**Product**
A kit for a small four-axis desktop robot arm with a gripper, driven from a wired gamepad with two thumb sticks.

**Who needs it and why**
- A firm that rents class sets to schools and holiday workshops for ages ten and up.
- Each class builds the arm, stacks cubes with it and takes it apart again. Pupils push the joints by hand, stall them and drop pieces.

**Volume and cost**
- 3,000 kits a year.
- A cheap product. Cost matters more than precision.

**What it must do**
- Pick up 20 mm wooden counting cubes from the table, 140 mm from the arm's turning axis, and stack them three high.
- Do this over an arc of at least 160°.
- Carry 10 g, and hold it at full stretch for as long as the pupil likes.
- Stand on a desk unclamped without tipping.

**Size and mass**
- Footprint without arm and gamepad: at most 200 × 150 mm.
- Complete kit with batteries and cubes: at most 500 g.

**Power**
- 7.4 V nominal, 5 W mean draw, 90 minutes on one charge. The firm charges batteries outside the product.
- One switch cuts every drive.

**Fits with**
- The firm's 3.3 V sensors, which have three-pole plugs of 2.5 mm pitch. At least six sockets.
- A plug in the wrong socket must do no damage.

**Building and repair**
- Screwdriver and small spanner only. No soldering and no wet glue.
- Survives 20 rebuilds. A worn or broken piece can be replaced alone.

**Environment**
- Dry classrooms at room temperature.

**Maker**
- An educational-kit company with a light workshop for cutting, printing and assembly. It buys from moulders, machinists, metal pressers, circuit-board assemblers and catalogue wholesalers.

**Design reasoning**

**What 10 g at arm's length costs**

The cube is light. The arm itself is the load. I start from hobby micro servos, because each one brings motor, gears, position sensor and bearing in 13 g. With the arm straight and level I expect 40 g of upper arm centred 35 mm from the shoulder, 30 g of forearm at 110, 14 g of fingers at 145 and the 10 g payload at 177. That adds up to 8,500 g·mm, or 0.083 N m. A metal-geared micro servo stalls at 0.18 N m, and I allow a third of that, 0.06 N m, for steady holding. So the shoulder can lift the load but can't hold it at full stretch indefinitely.

Moving the elbow servo down to the base and driving the forearm through parallel links would take 13.4 g away from a 65 mm lever. That saves 0.009 N m and leaves 0.075, still too much, and it adds rods and pivots for pupils to build and wear out. A standard-size servo has the torque, but its body of about 40 × 20 mm needs a larger upper arm, and the kit would hold two kinds of servo. A counterweight that closes the gap would be 48 g at 50 mm, more than the upper arm itself weighs. I keep a plain serial arm with four identical servos, which leaves a time limit at full stretch. A spring between upright and upper arm must carry 0.04 N m there, which leaves 0.043; its pull at other angles has to be worked out. One spare servo then fits every joint. The elbow needs about 0.033 N m.

The upper arm is 70 mm between axes, and the fingertips reach about 115 mm ahead of the elbow. The shoulder stands 82 mm above the table. To take a cube from the table at 140 mm, the upper arm rises 17° and the elbow bends 80°. For the third cube they are at 41° and 95°. The shoulder has 0 to 145° and the elbow bends down to 120°, so both fit. There is no wrist, so the gripper tilts about 10° between those two heights.

**Flat pieces that a class can rebuild**

Moulded links would need a tool for nearly every piece, which 3,000 cheap kits a year can't carry. Acrylic cuts as easily as wood, but weighs nearly twice as much and cracks at slot corners when dropped. I choose 3 mm plywood, laser-cut, for all fourteen kinds of structural piece. The process asks for flat outlines, so depth comes from tabs, slots and standoffs. Tabs have 0.25 mm of play and chamfered ends.

Under the servos' own torque, strength is not the problem. The upper arm's servo plate is weakest at the inner end of a servo window, where it is 17.2 mm high with a 12.5 mm opening. Even with the full 180 N mm of stall on that one plate, the stress is 180 × 8.6 / 780 = 2 MPa, against some 30 MPa for plywood in bending.

Each servo's ears bear on a plate, its head passes through a window, and two M2 screws hold it. The driven plate lies under the servo's horn. The horn's 7 mm hub sits in a 7.1 mm hole, so hub and outer screw carry the torque: 0.18 N m over 14.5 mm is 12 N, and half of that on each screw of the base's two-armed horn. Opposite the shoulder and elbow servos, the wood turns on a nylon shoulder bush. The screw and lock nut clamp the bush to the upper arm's plate, not the wood that turns on it, so a pupil can tighten them fully and the joint still has 0.5 mm of end play.

**A turntable without a bearing**

A ball-bearing ring would cost more than the wood around it. The servo's shaft alone would take the arm's tipping moment in its small bush. I stand four plywood rests in the deck, 0.25 mm below the disc. The arm leans until the disc touches, which costs 1.5 to 2 mm at the fingertips, and then a rest carries roughly 0.083 / 0.030 = 3 N. Plywood thickness varies, and two sheets lie in this gap, so the sheets are gauged and the rest is cut to a height for each thickness from 2.8 to 3.2 mm.

The battery is the ballast. The worst heading is about 25° forward of straight out to the left, where the tipping line runs through two feet. Beyond that line the stretched arm pulls with 0.061 N m. The 122 g battery box, 51 mm inside it, gives the same back. The base plate and the controller with its posts add about 0.05 N m.

**Gripping a cube**

Two fingers geared 1:1 need one servo. Their axes are 21 mm apart, each with a 13-tooth gear of module 1.5 cut into the finger's root. Each finger is two layers, 3 mm apart, and the servo's horn lies between those of the driven one. At steady torque each tip presses with 0.03 / 0.06 = 0.5 N. With friction of 0.5 that carries 0.5 N against a payload of 0.1 N. Natural-rubber sleeves, compression-moulded, supply the friction. On a 20 mm cube the tips toe in by 13°, so the rubber bears near its end.

**Supply, plugs and leads**

Two protected 18650 cells in series give 7.4 V and 19 Wh. Four stalled servos draw 3.2 A at 5 V, so they have their own 4 A converter. The logic has a separate 3.3 V converter straight from the cells, so a stalling servo can't reset it. The controller has eight 3.3 V sensor sockets at 2.5 mm pitch. The servo sockets carry 5 V and have 2 mm pitch, so the two kinds can't be swapped. Between servo and extension lead the plugs have 2.54 mm pitch. A plain one is 7.8 mm wide. It would go into a sensor socket, which is 8.4 mm wide inside, and onto its own pins the wrong way round, which puts motor current through the controller's pulse pin. A key on one end makes it 9 mm wide and stops both. The gamepad's jumper plugs have the same key, and their headers a shroud with a slot for it. The controller reads servo current and backs off at a stall.

The shoulder and elbow leads drop through holes in the turntable and deck. The gripper lead is tied to the upper arm's standoff, with one loop ahead of the tie for the elbow and one behind it for the base. This tie and the one round the four extension leads open with a thumb latch, because plain ties would have to be cut each time the arm is taken apart.

The gamepad is a plywood plate with two joystick boards on top and a junction board below. Only four wires run to the arm. When put down, the gamepad leans on its grips and on a 9 mm rubber foot under the junction board. Bare header pins in that place could prick a child.

**Building order**

Base plate, controller and battery go together first, so each servo can be powered and held at its angle while its horn goes on. The spline has 21 teeth, so the error is at most 8.6°, which the controller stores as a trim. Then come deck, turntable with uprights, upper arm, and forearm with gripper. To change the shoulder or elbow servo, a pupil undoes the joint's centre screw and pivot and takes the link off, then two ear screws and one plug. The base servo needs the upper arm and the turntable off first, and the gripper servo the driven finger.

**Against the brief**

- Cubes from the table at 140 mm, three high: the reach is met by the joint angles above. Setting down a cube that has tilted by 10° on the way is to be tested.
- Arc of 160°: met, with 180°. In the last degrees toward the front, the lowered gripper servo can touch the battery box's corner, which it overlaps by 1.6 mm. The controller must stop the base 5° short there, which leaves 175° for cubes at 140 mm.
- Carry 10 g: met, at 46% of stall.
- Hold it at full stretch without limit: missed, 0.083 N m against 0.06. With 10 g at 140 mm the shoulder still needs 0.06 to 0.07 N m, slightly over its steady limit.
- Stand unclamped: met at rest. Sudden stops are to be tested. One at stall torque, with the spring pulling the same way, adds about 0.18 + 0.04 − 0.083 = 0.14 N m against 0.05 in hand. So the controller must take at least 0.5 s to slow a joint from its full 600° a second. That is 21 rad/s², which adds 0.023 N m with the stretched arm's 0.0011 kg m², or about 0.033 if the elbow brakes too. Swung round by the base at 600° a second, the stretched arm would also pull outward with 0.0085 × 10.5² = 0.93 N at 82 mm height. That is 0.076 N m, more than is in hand. So the controller must hold the base to 240° a second, which leaves 0.012, or 0.045 together with the braking.
- Footprint: met, about 180 × 130 mm with the lead loops.
- Mass: met on an estimate of 440 g.
- 7.4 V: met. 5 W mean draw: to be tested. At that draw 19 Wh lasts over three hours, so 90 minutes is met if the draw holds.
- One switch: met, but the servos have no brakes and the arm sags when it is off, so the instructions must have it lowered first. How hard it lands otherwise is to be tested.
- Six sensor sockets: met, with eight.
- Safe plugs: met between sensor and servo sockets, and for the battery's plug, whose keys stand 2.5 mm apart where the sensor and four-pole sockets have slots 5 and 7.5 mm apart. The gamepad's jumper plugs and the plugs in the servo leads are keyed against going in the wrong way round, and at 13.9 and 9 mm both are too wide for a sensor socket. Missed for the four-pole sockets and the headers on all three gamepad boards. They are 10.9 and 12.7 mm wide inside and still let a servo plug in, where its supply can be reversed or run through a signal pin. A rib 2 mm high on the plug's flat side, with a slot for it in the extension socket, would make the plug 4.5 mm thick. That shuts it out of both, as they are 4.25 and 2.54 mm deep inside.
- No solder or wet glue: met. Boards arrive soldered, and the feet are self-adhesive.
- Screwdriver and spanner only: met for building and for taking apart, as both cable ties open by hand.
- Single-piece replacement: met for wood and servos, though a spare deck or turntable must match the kit's sheet thickness. Missed for a joystick, which is soldered and goes with its board. Would the firm take the two as one spare?
- Twenty rebuilds: to be tested. The tapping screws' threads in the plastic horns are likely to wear first, so I would leave the horns on their plates between classes.
- Pushed, stalled and dropped: at a stall the controller backs off, and cuts the servos' supply if the stall lasts a second. Pushing isn't shown: 0.18 / 0.177 = 1 N at the fingertips already drives the shoulder's gears backwards, so their strength has to be got from the servo's maker. Drops are to be tested.
- Dry classrooms: met, as bare plywood needs no sealing there.
- Cost: not costed. The parts have to be priced for 3,000 kits a year.

One more weak spot remains. The forearm plates have only 1.7 mm of wood above the palm's slots, and need a broader waist.

Still to do, as the model that follows has no spring, no rib on the servo plugs and no limits on braking and base speed:
1. Before release: work out the spring's pull over the shoulder's 0 to 145° and draw it in, with the rib and its slot and the forearm's broader waist. Write the braking and the base's limits into the controller and the lowering into the instructions, and price the kit. Then try the spring, keyed plugs, ties, rubber foot, braking and the base's speed limit on a built arm.
2. Alongside: put the joystick question to the firm, and ask the servo's maker for the gears' strength.

design.py (build123d, millimetres) builds the pieces and their assembly, and ends with product, the parts list, where each made piece names the folder of its shop programs. Its other words: bodies: what moves as one, the first standing still; joins: how the copies of a body hold; joints: a tree, each at 0 in the pose drawn; after: joints that move first; holds_by: the pair that keeps a setting, or hand, or load; loose: taken away before the rest moves; couples: gears, screws, belts and cables; cables: drawn only; order: each copy with the way it comes from, and how far; show: about six seconds of the product at work; comes_out: pulls right out; beside: lies by the product; yearly: how many are made in a year; spec: the ratings, loads, sizes and flows of such a product; turn: leaves its place by turning; drives: what moves each axis; tools: tool points with their payload. Part 1 of 2:

FILE: design.py
"""Four-axis plywood desktop arm with a wired gamepad. The origin lies on the table, under the turntable's axis."""

from math import acos, atan2, cos, degrees, hypot, pi, radians, sin, tan

from build123d import *


HEADING, HEADING_RANGE = 232, (90, 270)  # of the arm, from +x
LIFT, LIFT_RANGE = 19.5, (0, 145)  # upper arm above level
BEND, BEND_RANGE = -66.5, (-120, 20)  # forearm from the upper arm's line
SPREAD, SPREAD_RANGE = 41.5, (22.5, 122.5)  # finger roots from the palm's middle line

# Sheet and holes
PLY = 3
SHEETS = (2.8, 2.9, 3, 3.1, 3.2)  # the plywood is gauged and sorted into these thicknesses
PCB = 1.6
M3_HOLE = 3.2
M2_HOLE = 2.2
TAPPER_HOLE = 2.3
TAB_PLAY = 0.25
TAB_LEAD = 0.5  # lead-in chamfer of every tab
LEAD_IN = 0.3  # chamfer of splines, horn hubs and bushes

# Fasteners
HEAD_D, HEAD_H = 5.6, 1  # wafer head of the M3 screws
M3_NUT = (3, 5.5, 2.4)  # thread, across flats, height: ISO 4032
M2_NUT = (2, 4, 1.6)
TAPPER_D, TAPPER_L = 2.2, 6  # its blunt tip stands 1 out of the horn
LONG_TAPPER_L = 8  # reaches on into the drive finger's upper layer, and centres that gear on the horn
LOCK_NUT_H = 4
SPACER_D, SPACER_L, THIN_SPACER_L = 7, 3, 2
BRASS_AF, NYLON_AF, STANDOFF_THREAD = 4.7, 5.5, 8
TALL_POST, SHORT_POST = 25, 15
FOOT_D, FOOT_H = 10, 3
PAD_FOOT_D, PAD_FOOT_H = 12, 9  # under the gamepad

# Free pivots: screw and lock nut are drawn tight on a nylon shoulder bush, and the wood turns on its neck
BUSH_BORE, BUSH_NECK, BUSH_COLLAR = 3.1, 4.5, 7.5
BUSH_HOLE, END_PLAY = BUSH_NECK + 0.2, 0.5
PIVOT_COLLAR, IDLER_COLLAR = 1.5, 5.5  # their thickness

# Micro servo of the MG90S class; its origin is on the output's axis, on the face of the ears that bears on the plate
SERVO_L, SERVO_W = 22.8, 12.2
SERVO_EARS, SERVO_EAR_T, SERVO_PITCH = 32.3, 2.5, 27.8
SERVO_UP, SERVO_DOWN = 4.3, 18.4
SERVO_NOSE = 6.1  # from the output's axis to the end where the lead leaves
SERVO_MID = SERVO_NOSE - SERVO_L / 2
SERVO_LEAD_Z = 4 - SERVO_DOWN
COLLAR_D, COLLAR_TOP = 11.6, 8.3
SPLINE_D, SPLINE_TEETH, SPLINE_TOP = 4.8, 21, 11.3
SERVO_WINDOW = (23.1, 12.5)
EAR_HOLES = [(SERVO_MID + s * SERVO_PITCH / 2, 0) for s in (-1, 1)]
HORN_Z = SPLINE_TOP + 0.4  # the horn's arm, which lies on the driven plate
DRIVEN_Z = HORN_Z - PLY  # where the driven plate begins
HORN_T, HORN_HUB, HORN_REACH, HORN_FLOOR = 2, 7, 18, 0.8
HUB_HOLE = HORN_HUB + 0.1  # the hub is the plate's pilot, and takes the torque together with the outer screw
HORN_SCREWS = (9.5, 14.5)

# Base
BASE_Z = FOOT_H
BASE_TOP = BASE_Z + PLY
BASE_RIGHT, BASE_REAR = 120, 38
BASE_FRONT, BASE_CORNER = -92, 3
BASE_SLOT = (47, 29)
STRAP_SLOT, STRAP_SLOT_AT = (10, 3), (50, -86.5)
FEET = [(-16, -22), (-16, 22), (8, -73), (112, -73), (112, 0), (50, 30)]
DECK_W, DECK_PITCH = 60, 50
DECK_Z = BASE_TOP + TALL_POST
DECK_POSTS = [(x * DECK_PITCH / 2, y * DECK_PITCH / 2) for x in (-1, 1) for y in (-1, 1)]
DECK_WAY_D, DECK_WAY_Y = 12, 16.5
REST_L, REST_R, REST_RADIUS = 16, 4.5, 28.5
REST_TAB, REST_GAP = 8, 0.25

# Turntable and uprights
DISC_D = 70
DISC_Z = DECK_Z + DRIVEN_Z
DISC_TOP = DISC_Z + PLY
DISC_WAY_D, DISC_WAY_Y = 10, 13.5
FORK = 42  # between the uprights, and between the forearm plates
UPRIGHT_W, UPRIGHT_H = 21, 39.5
UPRIGHT_TAB, UPRIGHT_TAB_X = 5, 7
T_SLOT_H, NUT_POCKET, NUT_SEAT = 8.5, (5.7, 2.6), 3.3
SPARE_HORN_HOLE = 19
SHOULDER_Z = DISC_TOP + UPRIGHT_H

# Upper arm and forearm; across the arm, z runs toward the horn side
UPPER_L, UPPER_R, UPPER_OVER, UPPER_WAIST, UPPER_FORK = 70, 11, 1.5, 15.5, 38
UPPER_FAR = FORK / 2 - DRIVEN_Z  # inner face of the servo plate
UPPER_NEAR = UPPER_FAR - UPPER_FORK
FORE_L, FORE_R, FORE_WAIST, FORE_TIE = 67, 10, 13.5, 72.5
PALM_AT, PALM_TILT = (52, 4.5), 6.5
PALM_L, PALM_TAB, PALM_TAB_X = 35, 8, 7.5
LEAD_TIE_Z = -17  # a cable tie holds the gripper's lead on the upper arm's standoff

# Gripper
MODULE, TEETH, SHIFT, PRESSURE_ANGLE = 1.5, 13, 0.5, 20
GEAR_CENTRES = 21
PIVOT_X = -SERVO_MID
FINGER_BONES = [(23.5, 0), (16, -19), (13, -75), (15, -45)]  # length, direction
FINGER_W, TIP_W, KNUCKLE_D = 7.2, 6, (8.6, 10)
FINGER_H = 2 * PLY + SPACER_L
SLEEVE_WALL, SLEEVE_DEPTH, SLEEVE_CORNER = 1.5, 12.5, 3
SLEEVE_STRETCH, SLEEVE_LEAD = 0.6, 0.7

# Battery box and controller
BOX, BOX_AT = (90, 43, 22), (60, -63.5)
BOX_Z = BASE_TOP + SHORT_POST
BOX_WALL, BOX_FLOOR, BOX_ROOF, LID_H = 1.5, 2, 1, 9
BOX_HOLES = [(55 + x * 20, BOX_AT[1] + y * 12) for x, y in ((-1, 1), (1, -1), (-1, -1), (1, 1))]  # the first two carry the box
CELL_D, CELL_L, CELL_Y = 18.5, 69, 9.5  # 18650 with its protection circuit
DOT_D, DOT_T = 8, 0.2  # insulation between the cells and the screw heads
CELL_Z = BOX_FLOOR + DOT_T + CELL_D / 2
CONTACT, CONTACT_T, BUTTON_H = 10, 0.4, 1.2
BAY = (-30, 43)  # ends of the cells' room
BOX_LEAD_AT = (-39, 6)  # x and z in the rear wall
SWITCH_BODY, SWITCH_Z, SWITCH_TRAVEL = (5, 12, 8.5), 7, 3
CONTROLLER, CONTROLLER_AT, BOARD_CORNER = (54, 74), (90, -3), 2
CONTROLLER_HOLES = [(-23, 33), (23, 33), (23, -33), (-23, -9)]
PORT_ROW = 7.5
SENSOR_PORTS = [(x, 10 - k * PORT_ROW) for x in (-13.3, 0) for k in range(4)]
BUS_PORTS = [(14.2, -1 - k * PORT_ROW) for k in range(4)]
SERVO_PORTS = [(x, 20 + k * PORT_ROW) for x in (0, 12) for k in range(2)]
BATTERY_PORT = (-23, 3)  # under the board
TEST_ROW_AT, TEST_HOLES = (24.5, 7), 16

# Connectors: JST XH at 2.5, headers and servo plugs at 2.54; the 5 V servo ports are JST PH at 2, so that their leads and the 3.3 V sensors' can't be swapped
XH_PITCH, XH_W, XH_H, XH_WALL, XH_FLOOR, XH_OFFSET, XH_HOLE, XH_PLUG_TOP = 2.5, 5.75, 7, 0.75, 2, -0.525, 1, 9.8
PH_PITCH, PH_L, PH_W, PH_H, PH_WALL, PH_FLOOR, PH_OFFSET = 2, 7.9, 4.5, 6, 0.5, 1.7, -0.55  # three poles
PH_PIN, PH_HOLE, PH_KEY, PH_PLUG_TOP = 0.5, 0.8, 3, 8
PIN, PITCH, PIN_HOLE, PIN_TAIL, PIN_OUT = 0.64, 2.54, 1, 3, 6
ANGLED_RISE, ANGLED_GAP, HOUSING_L, CRIMP_DEPTH = 4.5, 1.5, 14, 2
PLUG_GRIP = 0.02
SERVO_PLUG_W, SHROUD_L, SHROUD_DEPTH = 7.8, 15, 7
KEY_OUT, KEY_T, KEY_SLOT = 1.2, 1, 1.2  # on one end of the 2.54 plugs; it also keeps a servo plug out of the sensor sockets
TIE_AT, TIE_BORE = (103, 3, 57), 11.5
TIE_W, TIE_T, TIE_HEAD = 2.5, 1, (5, 3.6, 4.7)

# Gamepad; its origin is under the plate, midway between the tips of the grips
PAD_AT, PAD_YAW, PAD_TILT = (148, -160.5), -6.3, 33
PAD_CORNERS = [(0, 83.5, 26), (42, 99.5, 25), (72.5, 43.5, 100), (67.5, 6.5, 7), (55, -7.5, 11.5), (25, 41, 42)]  # x, y, radius
PAD_WINDOW, PAD_WINDOW_AT = (8.5, 16.5), (18.7, 74)
MODULE_BOARD, MODULE_HOLES = (48, 24), 16
STICK_BOARD_AT = (35, 49)
STICK_X, STICK_HOLES_X, STICK_HEADER_X = -10, 10.5, 15.3
STICK_FRAME, STICK_FRAME_H, STICK_PIVOT, STICK_TILT = 16, 10.5, 7, 20
GIMBAL_D, GIMBAL_L, STICK_BALL = 9, 12, 3.5
DOME_R, DOME_RIM, CAP_D, CAP_TOP = 13.7, 4, 20.5, 19
STICK_PINS = {"x pot": [(-9.5, k * 2.5) for k in (-1, 0, 1)], "y pot": [(k * 2.5, 9.5) for k in (-1, 0, 1)],
              "switch": [(x, y) for y in (-3.25, 3.25) for x in (9, 13.5)], "frame": [(x, y) for x in (-6.3, 6.3) for y in (-5, 5)]}
JUNCTION_Y, JUNCTION_HOLES_Y = 59.5, 5.5
JUNCTION_HEADER_AT, JUNCTION_PORT_Y = (8, -7), 19

# Cubes
CUBE, CUBE_EDGE = 20, 0.4
COIN_D, COIN_T = 18, 1  # steel disc on the blue cube
TOP_CUBE_Z = 2 * CUBE + COIN_T
STACK_REACH, LOOSE_CUBE_AT = 162, (30, -177)
GRIP_SPREAD, CARRY_RISE, SWING = 32.1, 40, -100  # the sleeves hold a cube; it is lifted so far, and swung so far round

WIRE, JUMPER, BATTERY_WIRE = 1.1, 1.2, 1.5
UP = (Align.CENTER, Align.CENTER, Align.MIN)
DOWN = (Align.CENTER, Align.CENTER, Align.MAX)


def polar(r, angle):
    return Vector(r * cos(radians(angle)), r * sin(radians(angle)))


def row(count, pitch):
    return [(k - (count - 1) / 2) * pitch for k in range(count)]


# Outlines that several plates share

def dog_bone(x0, x1, r, waist):
    """Two round ends joined by hollow arcs."""
    half, mid = (x1 - x0) / 2, (x0 + x1) / 2
    hollow = (half**2 + (waist / 2) ** 2 - r**2) / (2 * r - waist)
    touch = polar(r, degrees(acos(half / (r + hollow))))
    with BuildSketch() as bone:
        with BuildLine():
            ThreePointArc((x0 + touch.X, touch.Y), (x0 - r, 0), (x0 + touch.X, -touch.Y))
            ThreePointArc((x1 - touch.X, touch.Y), (x1 + r, 0), (x1 - touch.X, -touch.Y))
            for s in (-1, 1):
                ThreePointArc((x0 + touch.X, s * touch.Y), (mid, s * waist / 2), (x1 - touch.X, s * touch.Y))
        make_face()
    return bone.sketch


def tab(width):
    """A tab one sheet long, that points to -y from the origin."""
    with BuildSketch() as tongue:
        Rectangle(width, PLY, align=(Align.CENTER, Align.MAX))
        chamfer(tongue.vertices().group_by(Axis.Y)[0], TAB_LEAD)
    return tongue.sketch


def servo_seat():
    """Window and ear holes of a micro servo."""
    with BuildSketch() as seat:
        with Locations((SERVO_MID, 0)):
            Rectangle(*SERVO_WINDOW)
        with Locations(*EAR_HOLES):
            Circle(M2_HOLE / 2)
    return seat.sketch


def horn_seat():
    """Holes for the hub and the two screws of a single horn that points to +x."""
    with BuildSketch() as seat:
        Circle(HUB_HOLE / 2)
        with Locations(*[(x, 0) for x in HORN_SCREWS]):
            Circle(TAPPER_HOLE / 2)
    return seat.sketch


def upright_outline():
    """The origin is the shoulder's axis."""
    with BuildSketch() as upright:
        Circle(UPRIGHT_W / 2)
        Rectangle(UPRIGHT_W, UPRIGHT_H, align=(Align.CENTER, Align.MAX))
        with Locations(*[(s * UPRIGHT_TAB_X, -UPRIGHT_H) for s in (-1, 1)]):
            add(tab(UPRIGHT_TAB))
        with Locations((0, -UPRIGHT_H)):
            Rectangle(M3_HOLE, T_SLOT_H, align=(Align.CENTER, Align.MIN), mode=Mode.SUBTRACT)
        with Locations((0, NUT_SEAT - UPRIGHT_H)):
            Rectangle(*NUT_POCKET, align=(Align.CENTER, Align.MIN), mode=Mode.SUBTRACT)
    return upright.sketch


def forearm_outline():
    """The origin is the elbow's axis."""
    with BuildSketch() as forearm:
        add(dog_bone(0, FORE_L, FORE_R, FORE_WAIST))
        with Locations(*[Vector(PALM_AT) + polar(s * PALM_TAB_X, PALM_TILT) for s in (-1, 1)]):
            Rectangle(PALM_TAB + TAB_PLAY, PLY + TAB_PLAY, rotation=PALM_TILT, mode=Mode.SUBTRACT)
        with Locations((FORE_TIE, 0)):
            Circle(M3_HOLE / 2, mode=Mode.SUBTRACT)
    return forearm.sketch


def gear_tooth():
    """One involute tooth on +x, each flank an arc through three of its points."""
    pitch_r, alpha = MODULE * TEETH / 2, radians(PRESSURE_ANGLE)
    base_r, tip_r = pitch_r * cos(alpha), pitch_r + MODULE * (1 + SHIFT)
    involute = lambda a: tan(a) - a
    half = lambda r: degrees((pi / 2 + 2 * SHIFT * tan(alpha)) / TEETH + involute(alpha) - involute(acos(base_r / r)))
    radii = (base_r, (base_r + tip_r) / 2, tip_r)
    with BuildSketch() as tooth:
        with BuildLine():
            left, right = [[polar(r, s * half(r)) for r in radii] for s in (1, -1)]
            ThreePointArc(*left)
            ThreePointArc(*right)
            Line(left[-1], right[-1])
            Polyline(left[0], (0, 0), right[0])
        make_face()
    return tooth.sketch


def finger_joints(hand):
    """Pivot, two knuckles, root of the tip, and tip. hand is 1 for the drive finger and -1 for the idler."""
    joints = [Vector(0, 0)]
    for length, direction in FINGER_BONES:
        joints.append(joints[-1] + polar(length, hand * direction))
    return joints


def finger_outline(hand):
    """The drive finger stands in place of a tooth gap, the idler in place of a tooth, so that the two close evenly."""
    joints, step = finger_joints(hand), 360 / TEETH
    places = [k + 0.5 for k in range(1, TEETH - 1)] if hand > 0 else range(1, TEETH)
    with BuildSketch() as finger:
        Circle(MODULE * (TEETH / 2 - 1.25 + SHIFT))
        for k in places:
            add(gear_tooth(), rotation=k * step)
        for start, end, (length, direction), width in zip(joints, joints[1:], FINGER_BONES, (FINGER_W, FINGER_W, FINGER_W, TIP_W)):
            with Locations((start + end) / 2):
                Rectangle(length, width, rotation=hand * direction)
        chamfer(finger.vertices().sort_by_distance(joints[-1])[:2], TAB_LEAD)
        with Locations(joints[3]):
            Circle(FINGER_W / 2)
        for knuckle, d in zip(joints[1:3], KNUCKLE_D):
            with Locations(knuckle):
                Circle(d / 2)
                Circle(M3_HOLE / 2, mode=Mode.SUBTRACT)
    return finger.sketch


def pad_outline():
    corners = PAD_CORNERS + [(-x, y, r) for x, y, r in PAD_CORNERS[:0:-1]]
    with BuildSketch() as pad:
        Polygon(*[c[:2] for c in corners[::-1]], align=None)
        for x, y, r in corners:
            fillet(pad.vertices().sort_by_distance((x, y, 0))[0], r)
    return pad.sketch


# The gamepad leans on the tips of its grips and on the front edge of the junction board's rubber foot, which stands behind its centre of mass
PAD_TIP = pad_outline().bounding_box().min.Y
PAD_FOOT_Y = PAD_TIP + (SHORT_POST + PCB + PAD_FOOT_H) / tan(radians(PAD_TILT)) + 0.42 * PAD_FOOT_D - JUNCTION_Y


# Laser-cut plywood

def make_base_plate():
    with BuildPart() as base:
        with BuildSketch() as plan:
            w = DECK_W / 2
            Polygon((-w, w), (-w, -w), (0, -w), (0, BASE_FRONT), (BASE_RIGHT, BASE_FRONT), (BASE_RIGHT, BASE_REAR), (0, BASE_REAR), (0, w), align=None)
            fillet([v for v in plan.vertices() if hypot(v.X, v.Y) > w + 1], BASE_CORNER)
            SlotOverall(*BASE_SLOT, mode=Mode.SUBTRACT)
            with Locations(STRAP_SLOT_AT):
                Rectangle(*STRAP_SLOT, mode=Mode.SUBTRACT)
            with Locations(*DECK_POSTS, *BOX_HOLES, *[Vector(CONTROLLER_AT) + Vector(h) for h in CONTROLLER_HOLES]):
                Circle(M3_HOLE / 2, mode=Mode.SUBTRACT)
        extrude(amount=PLY)
    return base.part


def make_deck():
    with BuildPart() as deck:
        with BuildSketch():
            RectangleRounded(DECK_W, DECK_W, BASE_CORNER)
            add(servo_seat(), rotation=180, mode=Mode.SUBTRACT)
            with Locations(*DECK_POSTS):
                Circle(M3_HOLE / 2, mode=Mode.SUBTRACT)
            with GridLocations(0, 2 * DECK_WAY_Y, 1, 2):
                Circle(DECK_WAY_D / 2, mode=Mode.SUBTRACT)
            with PolarLocations(REST_RADIUS, 4, start_angle=45):
                Rectangle(PLY + TAB_PLAY, REST_TAB + TAB_PLAY, mode=Mode.SUBTRACT)
        extrude(amount=PLY)
    return deck.part


def make_disc_rest(sheet=PLY):
    """Stands in the deck, shut in by the turntable, whose rim it carries once the arm's weight has taken up the play of the servo's shaft.
    Deck, rests and turntable come from sheet of one thickness, and the rest is cut to suit it."""
    with BuildPart() as rest:
        with BuildSketch() as side:
            Rectangle(REST_L, HORN_Z - 2 * sheet - REST_GAP, align=(Align.CENTER, Align.MIN))
            fillet(side.vertices().group_by(Axis.Y)[-1], REST_R)
            add(tab(REST_TAB))
        extrude(amount=sheet)
    return rest.part


def make_turntable():
    with BuildPart() as disc:
        with BuildSketch():
            Circle(DISC_D / 2)
            Circle(HUB_HOLE / 2, mode=Mode.SUBTRACT)
            with GridLocations(2 * HORN_SCREWS[1], 0, 2, 1):
                Circle(TAPPER_HOLE / 2, mode=Mode.SUBTRACT)
            with GridLocations(0, 2 * DISC_WAY_Y, 1, 2):
                Circle(DISC_WAY_D / 2, mode=Mode.SUBTRACT)
            with GridLocations(0, FORK + PLY, 1, 2):
                Circle(M3_HOLE / 2, mode=Mode.SUBTRACT)
            with GridLocations(2 * UPRIGHT_TAB_X, FORK + PLY, 2, 2):
                Rectangle(UPRIGHT_TAB + TAB_PLAY, PLY + TAB_PLAY, mode=Mode.SUBTRACT)
        extrude(amount=PLY)
    return disc.part


def make_horn_upright():
    with BuildPart() as upright:
        with BuildSketch():
            add(upright_outline())
            add(horn_seat(), rotation=-90, mode=Mode.SUBTRACT)
            with Locations((0, -SPARE_HORN_HOLE)):
                Circle(TAPPER_HOLE / 2, mode=Mode.SUBTRACT)
        extrude(amount=PLY)
    return upright.part


def make_pivot_upright():
    with BuildPart() as upright:
        with BuildSketch():
            add(upright_outline())
            Circle(BUSH_HOLE / 2, mode=Mode.SUBTRACT)
        extrude(amount=PLY)
    return upright.part


def make_upper_arm_servo_plate():
    with BuildPart() as plate:
        with BuildSketch():
            add(dog_bone(-UPPER_OVER, UPPER_L + UPPER_OVER, UPPER_R, UPPER_WAIST))
            add(servo_seat(), rotation=180, mode=Mode.SUBTRACT)
            with Locations((UPPER_L, 0)):
                add(servo_seat(), mode=Mode.SUBTRACT)
            with Locations((UPPER_L / 2, 0)):
                Circle(M3_HOLE / 2, mode=Mode.SUBTRACT)
        extrude(amount=PLY)
    return plate.part


def make_upper_arm_pivot_plate():
    with BuildPart() as plate:
        with BuildSketch():
            add(dog_bone(-UPPER_OVER, UPPER_L + UPPER_OVER, UPPER_R, UPPER_WAIST))
            with Locations((0, 0), (UPPER_L / 2, 0), (UPPER_L, 0)):
                Circle(M3_HOLE / 2, mode=Mode.SUBTRACT)
        extrude(amount=PLY)
    return plate.part


def make_forearm_horn_plate():
    with BuildPart() as plate:
        with BuildSketch():
            add(forearm_outline())
            add(horn_seat(), mode=Mode.SUBTRACT)
        extrude(amount=PLY)
    return plate.part


def make_forearm_pivot_plate():
    with BuildPart() as plate:
        with BuildSketch():
            add(forearm_outline())
            Circle(BUSH_HOLE / 2, mode=Mode.SUBTRACT)
        extrude(amount=PLY)
    return plate.part


def make_palm():
    with BuildPart() as palm:
        with BuildSketch():
            Rectangle(PALM_L, FORK)
            for side, turn in ((-1, 0), (1, 180)):
                with Locations(*[(s * PALM_TAB_X, side * FORK / 2) for s in (-1, 1)]):
                    add(tab(PALM_TAB), rotation=turn)
            with Locations((PIVOT_X, GEAR_CENTRES / 2)):
                add(servo_seat(), mode=Mode.SUBTRACT)
            with Locations((PIVOT_X, -GEAR_CENTRES / 2)):
                Circle(M3_HOLE / 2, mode=Mode.SUBTRACT)
        extrude(amount=PLY)
    return palm.part


def make_drive_finger():
    with BuildPart() as finger:
        with BuildSketch():
            add(finger_outline(1))
            add(horn_seat(), mode=Mode.SUBTRACT)
        extrude(amount=PLY)
    return finger.part


def make_idler_finger():
    with BuildPart() as finger:
        with BuildSketch():
            add(finger_outline(-1))
            Circle(BUSH_HOLE / 2, mode=Mode.SUBTRACT)
        extrude(amount=PLY)
    return finger.part


def make_gamepad_plate():
    with BuildPart() as pad:
        with BuildSketch():
            add(pad_outline())
            with Locations((0, PAD_WINDOW_AT[1])):
                with GridLocations(2 * PAD_WINDOW_AT[0], 0, 2, 1):
                    Rectangle(*PAD_WINDOW, mode=Mode.SUBTRACT)
            with Locations((0, STICK_BOARD_AT[1])):
                with GridLocations(2 * (STICK_BOARD_AT[0] - STICK_HOLES_X), MODULE_HOLES, 2, 2):
                    Circle(M3_HOLE / 2, mode=Mode.SUBTRACT)
            with Locations((0, JUNCTION_Y + JUNCTION_HOLES_Y)):
                with GridLocations(MODULE_HOLES, 0, 2, 1):
                    Circle(M3_HOLE / 2, mode=Mode.SUBTRACT)
        extrude(amount=PLY)
    return pad.part


# Rubber and circuit boards

def make_tip_sleeve():
    """Open at z = 0. One pocket is stretched over the tips of a finger's two layers."""
    with BuildPart() as sleeve:
        with BuildSketch():
            RectangleRounded(FINGER_H + 2 * SLEEVE_WALL, TIP_W + 2 * SLEEVE_WALL, SLEEVE_CORNER)
        extrude(amount=SLEEVE_DEPTH + SLEEVE_WALL)
        fillet(sleeve.edges().group_by(Axis.Z)[-1], 1)
        with BuildSketch():
            Rectangle(FINGER_H - SLEEVE_STRETCH, TIP_W - SLEEVE_STRETCH)
        extrude(amount=SLEEVE_DEPTH, mode=Mode.SUBTRACT)
        chamfer(sleeve.faces().sort_by(Axis.Z)[0].inner_wires()[0].edges(), SLEEVE_LEAD)
    return sleeve.part


def make_controller_board():
    with BuildPart() as board:
        with BuildSketch():
            RectangleRounded(*CONTROLLER, BOARD_CORNER)
            with Locations(*CONTROLLER_HOLES):
                Circle(M3_HOLE / 2, mode=Mode.SUBTRACT)
            for ports, grid in ((SENSOR_PORTS, (3, 1)), (BUS_PORTS, (4, 1)), ([BATTERY_PORT], (1, 2))):
                with Locations(*ports):
                    with GridLocations(XH_PITCH, XH_PITCH, *grid):
                        Circle(XH_HOLE / 2, mode=Mode.SUBTRACT)
            with Locations(*SERVO_PORTS):
                with GridLocations(PH_PITCH, 0, 3, 1):
                    Circle(PH_HOLE / 2, mode=Mode.SUBTRACT)
            with Locations(TEST_ROW_AT):
                with GridLocations(0, PITCH, 1, TEST_HOLES):
                    Circle(PIN_HOLE / 2, mode=Mode.SUBTRACT)
        extrude(amount=PCB)
    return board.part


def make_joystick_board():
    with BuildPart() as board:
        with BuildSketch():
            RectangleRounded(*MODULE_BOARD, BOARD_CORNER)
            with Locations(*[(STICK_HOLES_X, y) for y in row(2, MODULE_HOLES)]):
                Circle(M3_HOLE / 2, mode=Mode.SUBTRACT)
            with Locations(*[(STICK_HEADER_X, y) for y in row(5, PITCH)], *[(STICK_X + x, y) for pins in STICK_PINS.values() for x, y in pins]):
                Circle(PIN_HOLE / 2, mode=Mode.SUBTRACT)
        extrude(amount=PCB)
    return board.part


def make_junction_board():
    with BuildPart() as board:
        with BuildSketch():
            RectangleRounded(*MODULE_BOARD[::-1], BOARD_CORNER)
            with Locations(*[(x, JUNCTION_HOLES_Y) for x in row(2, MODULE_HOLES)]):
                Circle(M3_HOLE / 2, mode=Mode.SUBTRACT)
            for y, grid in ((JUNCTION_HEADER_AT[1], (2 * JUNCTION_HEADER_AT[0], PITCH, 2, 5)),
                (JUNCTION_PORT_Y, (XH_PITCH, 0, 4, 1))):
                with Locations((0, y)):
                    with GridLocations(*grid):
                        Circle(PIN_HOLE / 2, mode=Mode.SUBTRACT)
        extrude(amount=PCB)
    return board.part


# Bought: fasteners

def make_screw(d, length, head_d=HEAD_D, head_h=HEAD_H, edge=0.3):
    """Cross-recessed; the origin is under the head."""
    with BuildPart() as screw:
        Cylinder(head_d / 2, head_h, align=UP)
        fillet(screw.edges().group_by(Axis.Z)[-1], edge)
        Cylinder(d / 2, length, align=DOWN)
        tip = 0.12 * d
        with Locations((0, 0, -length)):
            Cylinder(d / 2, tip, align=UP, mode=Mode.SUBTRACT)
            Cone(d / 2 - tip, d / 2, tip, align=UP)
        for plane in (Plane.XZ, Plane.YZ):
            with BuildSketch(plane):
                Polygon((-d / 2, head_h), (-d / 6, head_h - d / 2), (d / 6, head_h - d / 2), (d / 2, head_h), align=None)
            extrude(amount=d / 9, both=True, mode=Mode.SUBTRACT)
    return screw.part


def make_hexagon(d, across, height, thread=None):
    """A nut, or a standoff with a thread of that depth in each end."""
    with BuildPart() as hexagon:
        Cylinder(0.59 * across, height, align=UP)
        chamfer(hexagon.edges().filter_by(GeomType.CIRCLE), 0.08 * across)
        with BuildSketch():
            RegularPolygon(across / 2, 6, major_radius=False)
        extrude(amount=height, mode=Mode.INTERSECT)
        depth = min(thread or height, height)
        for z in {0, height - depth}:
            with Locations((0, 0, z)):
                Cylinder(d / 2, depth, align=UP, mode=Mode.SUBTRACT)
    return hexagon.part


def make_lock_nut():
    with BuildPart() as nut:
        add(make_hexagon(*M3_NUT))
        Cylinder(2.6, LOCK_NUT_H, align=UP)
        fillet(nut.edges().group_by(Axis.Z)[-1], 0.4)
        Cylinder(M3_NUT[0] / 2, LOCK_NUT_H, align=UP, mode=Mode.SUBTRACT)
    return nut.part


def make_ring(d, length):
    """Spacer for M3."""
    with BuildPart() as ring:
        Cylinder(d / 2, length, align=UP)
        Cylinder(M3_HOLE / 2, length, align=UP, mode=Mode.SUBTRACT)
    return ring.part


def make_bush(collar, carried):
    """The collar stands on z = 0, and the neck is longer than the wood that it carries by the end play."""
    with BuildPart() as bush:
        Cylinder(BUSH_COLLAR / 2, collar, align=UP)
        Cylinder(BUSH_NECK / 2, collar + carried + END_PLAY, align=UP)
        chamfer(bush.edges().group_by(Axis.Z)[-1], LEAD_IN / 2)
        Cylinder(BUSH_BORE / 2, collar + carried + END_PLAY, align=UP, mode=Mode.SUBTRACT)
    return bush.part


def make_foot(d=FOOT_D, height=FOOT_H):
    with BuildPart() as foot:
        Cone(0.42 * d, d / 2, height, align=DOWN)
    return foot.part


# Bought: servo and horns

def spline_outline(play=0.0):
    with BuildSketch() as spline:
        Polygon(*[polar(SPLINE_D / 2 + play - 0.3 * (k % 2), k * 180 / SPLINE_TEETH) for k in range(2 * SPLINE_TEETH)], align=None)
    return spline.sketch


def make_servo_case():
    with BuildPart() as case:
        with BuildSketch(Plane.XY.offset(-SERVO_DOWN)):
            with Locations((SERVO_MID, 0)):
                RectangleRounded(SERVO_L, SERVO_W, 0.6)
        extrude(amount=SERVO_DOWN + SERVO_UP)
        for z in (-5, 4.6 - SERVO_DOWN):  # seams between gear cover, body and bottom cap
            with BuildSketch(Plane.XY.offset(z)):
                with Locations((SERVO_MID, 0)):
                    Rectangle(SERVO_L + 1, SERVO_W + 1)
                    RectangleRounded(SERVO_L - 0.5, SERVO_W - 0.5, 0.4, mode=Mode.SUBTRACT)
            extrude(amount=0.25, mode=Mode.SUBTRACT)
        with BuildSketch():
            with Locations((SERVO_MID, 0)):
                RectangleRounded(SERVO_EARS, SERVO_W, 1)
                with GridLocations(SERVO_EARS, 0, 2, 1):
                    Rectangle(SERVO_EARS - SERVO_PITCH, 1, mode=Mode.SUBTRACT)
            with Locations(*EAR_HOLES):
                Circle(M2_HOLE / 2, mode=Mode.SUBTRACT)
        extrude(amount=-SERVO_EAR_T)
        with BuildSketch():
            Circle(COLLAR_D / 2)
            with Locations((-6.6, 0)):
                Circle(2.8)
        extrude(amount=COLLAR_TOP)
        with Locations((0, 0, COLLAR_TOP)):
            Hole(SPLINE_D / 2 + 0.05, SERVO_UP)
        with Locations((SERVO_NOSE, 0, SERVO_LEAD_Z)):
            Box(3, 3 * WIRE + 0.6, WIRE + 0.6, mode=Mode.SUBTRACT)
        with Locations((SERVO_MID, 0, -SERVO_DOWN)):
            with GridLocations(SERVO_L - 3.4, SERVO_W - 3.4, 2, 2):  # the four case screws
                Cylinder(1.1, 0.6, align=UP, mode=Mode.SUBTRACT)
    return case.part


def make_servo_output():
    with BuildPart() as output:
        with Locations((0, 0, COLLAR_TOP)):
            Cylinder(SPLINE_D / 2, SERVO_UP, align=DOWN)
        with BuildSketch(Plane.XY.offset(COLLAR_TOP)):
            add(spline_outline())
        extrude(amount=SPLINE_TOP - COLLAR_TOP)
        with BuildSketch(Plane.XZ):  # lead-in
            with Locations((SPLINE_D / 2, SPLINE_TOP)):
                RegularPolygon(LEAD_IN + 0.05, 4)
        revolve(axis=Axis.Z, mode=Mode.SUBTRACT)
        with Locations((0, 0, SPLINE_TOP)):
            Hole(1, 5)
    return output.part


def make_horn(arms):
    """The arms lie on z = 0, and the hub reaches down through the plate."""
    seat = SPLINE_TOP - HORN_Z
    with BuildPart() as horn:
        with BuildSketch():
            Circle(HORN_HUB / 2)
            for s in (1, -1)[:arms]:
                with Locations((s * (HORN_REACH - 2), 0)):
                    Circle(2)
                Polygon(*[(s * x, s * y) for x, y in ((0, -3), (HORN_REACH - 2, -2), (HORN_REACH - 2, 2), (0, 3))], align=None)
                with Locations(*[(s * x, 0) for x in HORN_SCREWS]):
                    Circle(0.8, mode=Mode.SUBTRACT)
                with Locations(*[(s * (x - 2.5), 0) for x in HORN_SCREWS]):
                    Circle(0.5, mode=Mode.SUBTRACT)
        extrude(amount=HORN_T)
        Cylinder(HORN_HUB / 2, PLY, align=DOWN)
        chamfer(horn.edges().group_by(Axis.Z)[0], LEAD_IN)
        with BuildSketch(Plane.XY.offset(seat)):
            add(spline_outline(0.02))
        extrude(amount=-PLY, mode=Mode.SUBTRACT)
        with Locations((0, 0, HORN_T)):
            CounterBoreHole(1.1, 2.3, HORN_T - seat - HORN_FLOOR)
    return horn.part


# Bought: battery box

def box_shell():
    with BuildPart() as shell:
        Box(*BOX, align=UP)
        fillet(shell.edges(), 1)
        with Locations((0, 0, BOX_FLOOR)):
            Box(BOX[0] - 2 * BOX_WALL, BOX[1] - 2 * BOX_WALL, BOX[2] - BOX_FLOOR - BOX_ROOF, align=UP, mode=Mode.SUBTRACT)
    return shell.part


def lid_room(play):
    """What the lid takes of the shell: all above the seam but the left wall, with a dovetail down each side."""
    seam, side = BOX[2] - LID_H + play, BOX[1] / 2
    half = [(side + 1, seam), (side - 0.6 - play, seam), (side - 0.3 - play, seam - 1.2), (side - BOX_WALL - 0.1, seam - 1.2)]
    with BuildPart() as room:
        with BuildSketch(Plane.YZ.offset(BOX_WALL + play - BOX[0] / 2)):
            Polygon((side + 1, BOX[2] + 1), (-side - 1, BOX[2] + 1), *[(-y, z) for y, z in half], *half[::-1], align=None)
        extrude(amount=BOX[0])
    return room.part


def make_battery_case():
    with BuildPart() as case:
        add(box_shell())
        add(lid_room(0), mode=Mode.SUBTRACT)
        with Locations((BAY[0] - BOX_WALL / 2, 0, BOX_FLOOR)):
            Box(BOX_WALL, BOX[1] - 2 * BOX_WALL - 0.4, 15, align=UP)
        with Locations((BAY[1], 0, BOX_FLOOR)):
            Box(BOX[0] / 2 - BOX_WALL - BAY[1], BOX[1] - 2 * BOX_WALL - 0.4, 15, align=(Align.MIN, Align.CENTER, Align.MIN))
        with Locations((BAY[0] + 0.4, 0, BOX_FLOOR)):  # keeps the two terminals apart
            Box(1.6, 2 * CELL_Y - CONTACT + 1, 15, align=UP)
        for x, s in zip(BAY, (1, -1)):  # slots that grip the edges of the contact plates
            with Locations((x + s * 0.4, 0, BOX_FLOOR)):
                with GridLocations(0, 2 * (CELL_Y + CONTACT / 2 + 0.5), 1, 2):
                    Box(1.6, 2, 15, align=UP)
            with Locations((x + s * CONTACT_T / 2, 0, CELL_Z - CONTACT / 2)):
                with GridLocations(0, 2 * CELL_Y, 1, 2):
                    Box(CONTACT_T - PLUG_GRIP, CONTACT - PLUG_GRIP, 15, align=UP, mode=Mode.SUBTRACT)
        with Locations(*[(BAY[0] - BOX_WALL / 2, s * CELL_Y, CELL_Z) for s in (-1, 1)]):  # ways to the terminals
            Cylinder(BATTERY_WIRE, BOX_WALL, rotation=(0, 90, 0), mode=Mode.SUBTRACT)
        with BuildSketch(Plane.YZ.offset(sum(BAY) / 2 - 1)):  # cradle under the middle of the cells
            with Locations((0, BOX_FLOOR)):
                Rectangle(BOX[1] - 2 * BOX_WALL - 0.4, CELL_D / 2 - 1, align=(Align.CENTER, Align.MIN))
            with Locations(*[(s * CELL_Y, CELL_Z) for s in (-1, 1)]):
                Circle(CELL_D / 2 + 0.15, mode=Mode.SUBTRACT)
        extrude(amount=2)
        with Locations(*[(x - BOX_AT[0], y - BOX_AT[1], BOX_FLOOR) for x, y in BOX_HOLES[:2]]):
            CounterBoreHole(M3_HOLE / 2, HEAD_D / 2 + 0.2, HEAD_H, BOX_FLOOR)
        with Locations((BOX_WALL - BOX[0] / 2, 0, BOX_FLOOR)):  # the switch
            Box(*SWITCH_BODY, align=(Align.MIN, Align.CENTER, Align.MIN))
        with Locations((-BOX[0] / 2, 0, SWITCH_Z)):
            Box(8, 4.2 + SWITCH_TRAVEL, 3.2, mode=Mode.SUBTRACT)
            with Locations((3.25, 0, 0)):
                Box(1.7, 4.2 + SWITCH_TRAVEL, 5.2, mode=Mode.SUBTRACT)
        with Locations((BOX_LEAD_AT[0], BOX[1] / 2, BOX_LEAD_AT[1])):
            Box(4, 4 * BOX_WALL, 2.2, mode=Mode.SUBTRACT)
    return case.part


def make_battery_lid():
    with BuildPart() as lid:
        add(box_shell())
        add(lid_room(0.1), mode=Mode.INTERSECT)
        for k in range(4):  # thumb grip
            with Locations((7.5 + 2.2 * k - BOX[0] / 2, 0, BOX[2])):
                Box(0.8, 10 - 2.4 * k, 0.8, mode=Mode.SUBTRACT)
    return lid.part


def make_battery_switch():
    with BuildPart() as knob:
        Box(6, 4, 3, align=(Align.MAX, Align.CENTER, Align.CENTER))
        Box(1.5, 4, 5, align=(Align.MAX, Align.CENTER, Align.CENTER))
    return knob.part


def make_battery_contact(spring, button):
    """A spring for a cell's minus end, a button for a plus end, or both on one strip, which puts the cells in series."""
    length = BAY[1] - BAY[0] - CELL_L - BUTTON_H  # of the spring, as the cell presses it
    with BuildPart() as contact:
        if spring and button:
            Box(3, 2 * CELL_Y, CONTACT_T, align=UP)
        if button:
            with Locations((0, CELL_Y, 0)):
                Box(CONTACT, CONTACT, CONTACT_T, align=UP)
                Cylinder(2.5, BUTTON_H, align=UP)
        if spring:
            with Locations((0, -CELL_Y, 0)):
                Box(CONTACT, CONTACT, CONTACT_T, align=UP)
                Cone(4.3, 3, length, align=UP)
                with Locations((0, 0, CONTACT_T)):
                    Cone(3.7, 2.4, length - CONTACT_T, align=UP, mode=Mode.SUBTRACT)
    return contact.part


def make_insulating_dot():
    with BuildPart() as dot:
        Cylinder(DOT_D / 2, DOT_T, align=UP)
    return dot.part


def make_cell():
    with BuildPart() as cell:
        Cylinder(CELL_D / 2, CELL_L - 1.2, align=UP)
        chamfer(cell.edges().filter_by(GeomType.CIRCLE), 0.4)
        Cylinder(3.3, CELL_L, align=UP)
    return cell.part


# Bought: connectors, joystick, tie and cubes

def make_xh_socket(poles):
    length = (poles - 1) * XH_PITCH + 4.9
    with BuildPart() as socket:
        with Locations((0, XH_OFFSET, 0)):
            Box(length, XH_W, XH_H, align=UP)
            with Locations((0, 0, XH_FLOOR)):
                Box(length - 2 * XH_WALL, XH_W - 2 * XH_WALL, XH_H, align=UP, mode=Mode.SUBTRACT)
        with Locations(*[(x, XH_OFFSET + XH_W / 2, XH_FLOOR + 1) for x in row(2, (poles - 1) * XH_PITCH)]):  # key slots
            Box(1.2, 4 * XH_WALL, XH_H, align=UP, mode=Mode.SUBTRACT)
        with Locations(*[(x, 0, -PIN_TAIL) for x in row(poles, XH_PITCH)]):
            Box(PIN, PIN, PIN_TAIL + XH_H - 1, align=UP)
    return socket.part


def make_xh_plug(poles):
    length = (poles - 1) * XH_PITCH + 4.9
    with BuildPart() as plug:
        with Locations((0, XH_OFFSET, XH_FLOOR)):
            Box(length - 2 * XH_WALL + PLUG_GRIP, XH_W - 2 * XH_WALL + PLUG_GRIP, XH_PLUG_TOP - XH_FLOOR, align=UP)
        with Locations((0, XH_OFFSET, XH_PLUG_TOP)):
            Box(length, XH_W - 2 * XH_WALL, 0.8, align=DOWN)
        with Locations(*[(x, XH_OFFSET + XH_W / 2 - XH_WALL, XH_FLOOR + 1.5) for x in row(2, (poles - 1) * XH_PITCH)]):  # keys
            Box(0.9, 2 * XH_WALL, 5, align=UP)
        with Locations(*[(x, 0, XH_FLOOR) for x in row(poles, XH_PITCH)]):
            Box(PIN, PIN, XH_H - XH_FLOOR - 0.5, align=UP, mode=Mode.SUBTRACT)
        with Locations(*[(x, 0, XH_PLUG_TOP) for x in row(poles, XH_PITCH)]):
            Box(1.8, 1.8, CRIMP_DEPTH, align=DOWN, mode=Mode.SUBTRACT)
    return plug.part


def make_ph_socket():
    with BuildPart() as socket:
        with Locations((0, PH_OFFSET, 0)):
            Box(PH_L, PH_W, PH_H, align=UP)
            with Locations((0, 0, PH_FLOOR)):
                Box(PH_L - 2 * PH_WALL, PH_W - 2 * PH_WALL, PH_H, align=UP, mode=Mode.SUBTRACT)
        with Locations((0, PH_OFFSET + PH_W / 2, PH_FLOOR)):  # key slot
            Box(PH_KEY, 4 * PH_WALL, PH_H, align=UP, mode=Mode.SUBTRACT)
        with Locations(*[(x, 0, -PIN_TAIL) for x in row(3, PH_PITCH)]):
            Box(PH_PIN, PH_PIN, PIN_TAIL + PH_H - 1, align=UP)
    return socket.part


def make_ph_plug():
    with BuildPart() as plug:
        with Locations((0, PH_OFFSET, PH_FLOOR)):
            Box(PH_L - 2 * PH_WALL + PLUG_GRIP, PH_W - 2 * PH_WALL + PLUG_GRIP, PH_PLUG_TOP - PH_FLOOR, align=UP)
        with Locations((0, PH_OFFSET, PH_PLUG_TOP)):
            Box(PH_L, PH_W - 2 * PH_WALL, 0.8, align=DOWN)
        with Locations((0, PH_OFFSET + PH_W / 2 - PH_WALL, PH_FLOOR + 0.5)):  # key
            Box(PH_KEY - 0.3, 2 * PH_WALL, 5, align=UP)
        with Locations(*[(x, 0, PH_FLOOR) for x in row(3, PH_PITCH)]):
            Box(PH_PIN, PH_PIN, PH_H - PH_FLOOR - 0.5, align=UP, mode=Mode.SUBTRACT)
        with Locations(*[(x, 0, PH_PLUG_TOP) for x in row(3, PH_PITCH)]):
            Box(1.5, 1.5, CRIMP_DEPTH, align=DOWN, mode=Mode.SUBTRACT)
    return plug.part


def make_angled_header():
    """Shrouded, with a slot for the plug's key."""
    ahead = (Align.MIN, Align.CENTER, Align.CENTER)
    with BuildPart() as header:
        Box(PITCH, 5 * PITCH, ANGLED_RISE, align=UP)
        with Locations((-PITCH / 2, 0, ANGLED_RISE)):
            Box(PITCH / 2 + ANGLED_GAP + SHROUD_DEPTH, 5 * PITCH + 1.4, PITCH + 1.4, align=ahead)
        with Locations((ANGLED_GAP, 0, ANGLED_RISE)):
            Box(SHROUD_DEPTH, 5 * PITCH, PITCH, align=ahead, mode=Mode.SUBTRACT)
        with Locations((ANGLED_GAP, 5 * PITCH / 2, ANGLED_RISE)):  # key slot
            Box(SHROUD_DEPTH, 2 * KEY_OUT, KEY_SLOT, align=ahead, mode=Mode.SUBTRACT)
        for y in row(5, PITCH):
            with Locations((0, y, -PIN_TAIL)):
                Box(PIN, PIN, PIN_TAIL + ANGLED_RISE + PIN / 2, align=UP)
            with Locations((0, y, ANGLED_RISE)):
                Box(ANGLED_GAP + PIN_OUT, PIN, PIN, align=ahead)
    return header.part


def make_housing(poles, width, wire, seams=False):
    """Crimp housing that takes pins at x = 0 and wires at its other end."""
    ahead = (Align.MIN, Align.CENTER, Align.CENTER)
    with BuildPart() as housing:
        Box(HOUSING_L, width, PITCH, align=ahead)
        with Locations((0, width / 2, 0)):  # key
            Box(SHROUD_DEPTH, 2 * KEY_OUT, KEY_T, align=ahead)
        for y in row(poles, PITCH):
            with Locations((0, y, 0)):
                Box(PIN_OUT + 0.5, PIN - PLUG_GRIP, PIN - PLUG_GRIP, align=ahead, mode=Mode.SUBTRACT)
            with Locations((HOUSING_L - CRIMP_DEPTH, y, 0)):
                Box(CRIMP_DEPTH, wire, wire, align=ahead, mode=Mode.SUBTRACT)
            with Locations((SHROUD_DEPTH + 2, y, -PITCH / 2)):  # latch window
                Box(2.5, 1.4, 0.6, mode=Mode.SUBTRACT)
        if seams:  # between the poles
            with Locations(*[(0, y, s * PITCH / 2) for y in row(poles - 1, PITCH) for s in (-1, 1)]):
                Box(HOUSING_L, 0.2, 0.4, align=ahead, mode=Mode.SUBTRACT)
    return housing.part


def make_extension_socket():
    """Shrouded pins that take a servo plug from +x; the plug's nose stops at x = 0."""
    ahead = (Align.MIN, Align.CENTER, Align.CENTER)
    with BuildPart() as socket:
        with Locations((SHROUD_DEPTH - SHROUD_L, 0, 0)):
            Box(SHROUD_L, SERVO_PLUG_W + 1.4, PITCH + 1.4, align=ahead)
            with GridLocations(0, PITCH, 1, 3):
                Box(CRIMP_DEPTH, WIRE + 0.1, WIRE + 0.1, align=ahead, mode=Mode.SUBTRACT)
        Box(SHROUD_DEPTH, SERVO_PLUG_W, PITCH, align=ahead, mode=Mode.SUBTRACT)
        with Locations((0, SERVO_PLUG_W / 2, 0)):  # key slot
            Box(SHROUD_DEPTH, 2 * KEY_OUT, KEY_SLOT, align=ahead, mode=Mode.SUBTRACT)
        with GridLocations(0, PITCH, 1, 3):
            Box(PIN_OUT, PIN, PIN, align=ahead)
    return socket.part


def make_joystick_body():
    with BuildPart() as body:
        with BuildSketch():
            RectangleRounded(STICK_FRAME, STICK_FRAME, 1.5)
        extrude(amount=STICK_FRAME_H)
        with GridLocations(STICK_FRAME - 2, STICK_FRAME, 2, 2):  # lugs of the steel frame, bent over the base
            Box(2, 1.6, 3, align=UP)
        with Locations(Location((-STICK_FRAME / 2, 0, 0)), Location((0, STICK_FRAME / 2, 0), (0, 0, -90))):  # potentiometers, with their wipers' hubs
            Box(5.2, 9.5, STICK_FRAME_H - 0.5, align=UP)
            with Locations(Location((-2.6, 0, STICK_PIVOT - 1), (0, 90, 0))):
                Cylinder(3.4, 0.8, mode=Mode.SUBTRACT)
                Cylinder(1.5, 0.8)
        with Locations((STICK_FRAME / 2 + 3, 0, 0)):  # push switch with its riveted cover, and the gimbal's lever over it
            Box(7, 8, 4.2, align=UP)
            Box(6, 6, 4.5, align=UP)
            with GridLocations(4.4, 4.4, 2, 2):
                Cylinder(0.5, 4.8, align=UP)
        with Locations((STICK_FRAME / 2 + 1.5, 0, 0)):
            Box(4, 3, STICK_PIVOT + 1, align=UP)
        with Locations((0, 0, STICK_PIVOT)):
            Cylinder(GIMBAL_D / 2 + 0.05, GIMBAL_L + 0.1, rotation=(0, 90, 0), mode=Mode.SUBTRACT)
            Box(GIMBAL_L + 0.1, GIMBAL_D - 1.5, STICK_FRAME_H, align=UP, mode=Mode.SUBTRACT)
        with Locations(*[(x, y, 0) for pins in STICK_PINS.values() for x, y in pins]):
            Cylinder(0.4, PCB + THIN_SPACER_L, align=DOWN)
    return body.part


def make_joystick_gimbal():
    with BuildPart() as gimbal:
        Cylinder(GIMBAL_D / 2, GIMBAL_L, rotation=(0, 90, 0))
        Sphere(STICK_BALL + 0.05, mode=Mode.SUBTRACT)
        Box(GIMBAL_L - 3, 4.6, GIMBAL_D, align=UP, mode=Mode.SUBTRACT)
    return gimbal.part


def make_joystick_stick():
    """Lever with its thumb cap; the origin is the gimbal's centre."""
    rim, neck = degrees(atan2(DOME_RIM, DOME_R)), 68
    with BuildPart() as stick:
        with BuildSketch(Plane.XZ):
            with BuildLine():
                ThreePointArc(polar(DOME_R, rim), polar(DOME_R, 45), polar(DOME_R, neck))
                ThreePointArc(polar(DOME_R, neck), (4.6, 14), (6, CAP_TOP - 3.8))
                Line((6, CAP_TOP - 3.8), (CAP_D / 2 - 0.8, CAP_TOP - 3.2))
                ThreePointArc((CAP_D / 2 - 0.8, CAP_TOP - 3.2), (CAP_D / 2, CAP_TOP - 2.3), (CAP_D / 2 - 0.8, CAP_TOP - 1.4))
                ThreePointArc((CAP_D / 2 - 0.8, CAP_TOP - 1.4), (CAP_D / 4, CAP_TOP - 0.4), (0, CAP_TOP))
                Line((0, CAP_TOP), (0, -STICK_BALL))
                ThreePointArc((0, -STICK_BALL), (STICK_BALL, 0), polar(STICK_BALL, 55))
                Line(polar(STICK_BALL, 55), polar(DOME_R - 1.1, 80))
                ThreePointArc(polar(DOME_R - 1.1, 80), polar(DOME_R - 1.1, 45), polar(DOME_R - 1.1, rim))
                Line(polar(DOME_R - 1.1, rim), polar(DOME_R, rim))
            make_face()
        revolve(axis=Axis.Z)
    return stick.part


def make_cable_tie():
    """The bundle runs along z."""
    with BuildPart() as tie:
        Cylinder(TIE_BORE / 2 + TIE_T, TIE_W)
        with Locations((0, (TIE_BORE + TIE_HEAD[1]) / 2, 0)):
            Box(*TIE_HEAD)
        with Locations((1.2, TIE_BORE / 2 + TIE_HEAD[1], 0)):  # frees the thumb latch
            Box(0.5, 3, TIE_HEAD[2], mode=Mode.SUBTRACT)
        Cylinder(TIE_BORE / 2, 2 * TIE_W, mode=Mode.SUBTRACT)
    return tie.part


def make_lead_tie():
    """Drawn round a standoff that runs along z, and round a servo lead that lies on its upper flat."""
    corners = [polar(NYLON_AF / 2 / cos(radians(30)), angle) for angle in (180, 240, 300, 0)]
    corners += [Vector(s * 1.7 * WIRE, NYLON_AF / 2 + WIRE) for s in (1, -1)]
    with BuildPart() as tie:
        with BuildSketch():
            inside = Polygon(*corners, align=None)
            offset(amount=TIE_T)
            add(inside, mode=Mode.SUBTRACT)
        extrude(amount=TIE_W / 2, both=True)
        with Locations((0, -(NYLON_AF + TIE_HEAD[1]) / 2, 0)):
            Box(*TIE_HEAD)
        with Locations((1.2, -NYLON_AF / 2 - TIE_HEAD[1], 0)):  # frees the thumb latch
            Box(0.5, 3, TIE_HEAD[2], mode=Mode.SUBTRACT)
    return tie.part


def make_cube():
    with BuildPart() as cube:
        Box(CUBE, CUBE, CUBE, align=UP)
        fillet(cube.edges(), CUBE_EDGE)
    return cube.part

def make_coin():
    with BuildPart() as coin:
        Cylinder(COIN_D / 2, COIN_T, align=UP)
        fillet(coin.edges().group_by(Axis.Z)[-1], CUBE_EDGE)
    return coin.part


# Frames of the links

FLIP = Rot(180, 0, 0)
TABLE = Location()
BASE = Pos(0, 0, BASE_Z)
ARM = Rot(0, 0, HEADING)
SHOULDER = ARM * Pos(0, 0, SHOULDER_Z) * Rot(90, 0, 0)
UPPER = SHOULDER * Rot(0, 0, LIFT)
FORE = UPPER * Pos(UPPER_L, 0, 0) * Rot(0, 0, BEND)
PALM = FORE * Pos(*PALM_AT, 0) * Rot(0, 0, PALM_TILT) * Rot(-90, 0, 0) * Pos(0, 0, -PLY / 2)
FINGERS = [PALM * Pos(PIVOT_X, hand * GEAR_CENTRES / 2, DRIVEN_Z) * Rot(0, 0, hand * SPREAD) for hand in (1, -1)]
SERVOS = [Pos(0, 0, DECK_Z) * Rot(0, 0, 180), UPPER * Pos(0, 0, UPPER_FAR) * Rot(0, 0, 180), UPPER * Pos(UPPER_L, 0, UPPER_FAR), PALM * Pos(PIVOT_X, GEAR_CENTRES / 2, 0)]
HORNS = [ARM * Pos(0, 0, DISC_TOP), SHOULDER * Pos(0, 0, FORK / 2 + PLY) * Rot(0, 0, -90), FORE * Pos(0, 0, FORK / 2 + PLY), FINGERS[0] * Pos(0, 0, PLY)]
PIVOTS = [UPPER * Pos(x, 0, UPPER_NEAR) for x in (0, UPPER_L)]
LEAD_TIE = UPPER * Pos(UPPER_L / 2, 0, LEAD_TIE_Z)
KNUCKLES = [finger * Pos(p) for finger, hand in zip(FINGERS, (1, -1)) for p in finger_joints(hand)[1:3]]
SLEEVES = [finger * Pos(finger_joints(hand)[-1]) * Pos(0, 0, FINGER_H / 2) * Rot(0, 0, hand * FINGER_BONES[-1][1]) * Rot(0, 90, 0) * Pos(0, 0, -SLEEVE_DEPTH)
    for finger, hand in zip(FINGERS, (1, -1))]
POST = PALM * Pos(PIVOT_X, -GEAR_CENTRES / 2, 0)
BATTERY = Pos(*BOX_AT, BOX_Z)
CELL_AXIS = BATTERY * Pos(0, 0, CELL_Z)
TERMINALS = CELL_AXIS * Pos(BAY[0], 0, 0) * Rot(0, 90, 0)
BOARD = Pos(*CONTROLLER_AT, DECK_Z)
BATTERY_SOCKET = BOARD * Pos(*BATTERY_PORT, 0) * Rot(0, 0, 90) * FLIP
SERVO_SOCKETS, SENSOR_SOCKETS, BUS_SOCKETS = [[BOARD * Pos(x, y, PCB) for x, y in ports] for ports in (SERVO_PORTS, SENSOR_PORTS, BUS_PORTS)]
PAD = Pos(*PAD_AT, 0) * Rot(0, 0, PAD_YAW) * Rot(PAD_TILT, 0, 0) * Pos(0, -PAD_TIP, 0)
STICK_BOARDS = [PAD * Pos(s * STICK_BOARD_AT[0], STICK_BOARD_AT[1], PLY + THIN_SPACER_L) * Rot(0, 0, turn) for s, turn in ((-1, 0), (1, 180))]
STICKS = [board * Pos(STICK_X, 0, PCB) for board in STICK_BOARDS]
STICK_SCREWS = [board * Pos(STICK_HOLES_X, y, 0) for board in STICK_BOARDS for y in row(2, MODULE_HOLES)]
JUNCTION = PAD * Pos(0, JUNCTION_Y, -SHORT_POST) * Rot(0, 180, 0)
JUNCTION_POSTS = [JUNCTION * Pos(x, JUNCTION_HOLES_Y, 0) for x in row(2, MODULE_HOLES)]
JUNCTION_SOCKET = JUNCTION * Pos(0, JUNCTION_PORT_Y, PCB)
HEADERS = [board * Pos(STICK_HEADER_X, 0, PCB) for board in STICK_BOARDS] + [JUNCTION * Pos(s * JUNCTION_HEADER_AT[0], JUNCTION_HEADER_AT[1], PCB) * Rot(0, 0, turn)
    for s, turn in ((1, 0), (-1, 180))]
HOUSINGS = [header * Pos(ANGLED_GAP, 0, ANGLED_RISE) for header in HEADERS]
INLINE = [Pos(x, y, z) * Rot(0, -rise, 0) * Rot(0, 0, 180) * Rot(roll, 0, 0)  # base, shoulder, elbow, gripper
          for x, y, z, rise, roll in ((89.5, -1, 50, 17, 0), (85, 9, 53, 6, 0), (87, 10, 62, -2, 0), (86, -2, 61, -3, -25))]
TIE = Pos(*TIE_AT) * Rot(0, 0, 20) * Rot(0, 90, 0)

TALL_POSTS = [Pos(x, y, BASE_TOP) for x, y in DECK_POSTS] + [Pos(*CONTROLLER_AT, BASE_TOP) * Pos(x, y, 0) for x, y in CONTROLLER_HOLES]
BOX_POSTS = [Pos(x, y, BASE_TOP) for x, y in BOX_HOLES[:2]]
SHORT_SCREWS = {
    "base": [post * Pos(0, 0, -PLY) * FLIP for post in TALL_POSTS + BOX_POSTS],
    "deck": [post * Pos(0, 0, TALL_POST + PLY) for post in TALL_POSTS[:4]],
    "controller": [post * Pos(0, 0, TALL_POST + PCB) for post in TALL_POSTS[4:]],
    "battery": [post * Pos(0, 0, SHORT_POST + BOX_FLOOR - HEAD_H) for post in BOX_POSTS],
    "pad": [post * Pos(0, 0, -SHORT_POST - PLY) * FLIP for post in JUNCTION_POSTS],
    "junction": [post * Pos(0, 0, PCB) for post in JUNCTION_POSTS],
}
TIE_SCREWS = [UPPER * Pos(UPPER_L / 2, 0, UPPER_FAR + PLY), UPPER * Pos(UPPER_L / 2, 0, UPPER_NEAR - PLY) * FLIP,
              FORE * Pos(FORE_TIE, 0, FORK / 2 + PLY), FORE * Pos(FORE_TIE, 0, -FORK / 2 - PLY) * FLIP]
T_SLOTS = [ARM * Pos(0, s * (FORK + PLY) / 2, DISC_TOP) for s in (-1, 1)]
TAPPERS = [horn * Pos(x, 0, -PLY) * FLIP for horn, xs in zip(HORNS, (row(2, 2 * HORN_SCREWS[1]), HORN_SCREWS, HORN_SCREWS, HORN_SCREWS)) for x in xs]

if __name__ == "__main__":
    rest, sleeve, cube, foot = make_disc_rest(), make_tip_sleeve(), make_cube(), make_foot()
    drive_finger, idler_finger, joystick_board = make_drive_finger(), make_idler_finger(), make_joystick_board()
    servo_case, servo_output, single_horn = make_servo_case(), make_servo_output(), make_horn(1)
    screw_8, screw_10, screw_12, screw_14, screw_25 = [make_screw(3, length) for length in (8, 10, 12, 14, 25)]
    horn_screw, ear_screw = [make_screw(2, length, 4, 1.6, 0.8) for length in (5, 10)]
    tapper, long_tapper = [make_screw(TAPPER_D, length, 4, 1.6, 0.7) for length in (TAPPER_L, LONG_TAPPER_L)]
    nut, ear_nut, lock_nut = make_hexagon(*M3_NUT), make_hexagon(*M2_NUT), make_lock_nut()
    pivot_bush, spacer, thin_spacer = make_bush(PIVOT_COLLAR, PLY), make_ring(SPACER_D, SPACER_L), make_ring(SPACER_D - 1, THIN_SPACER_L)
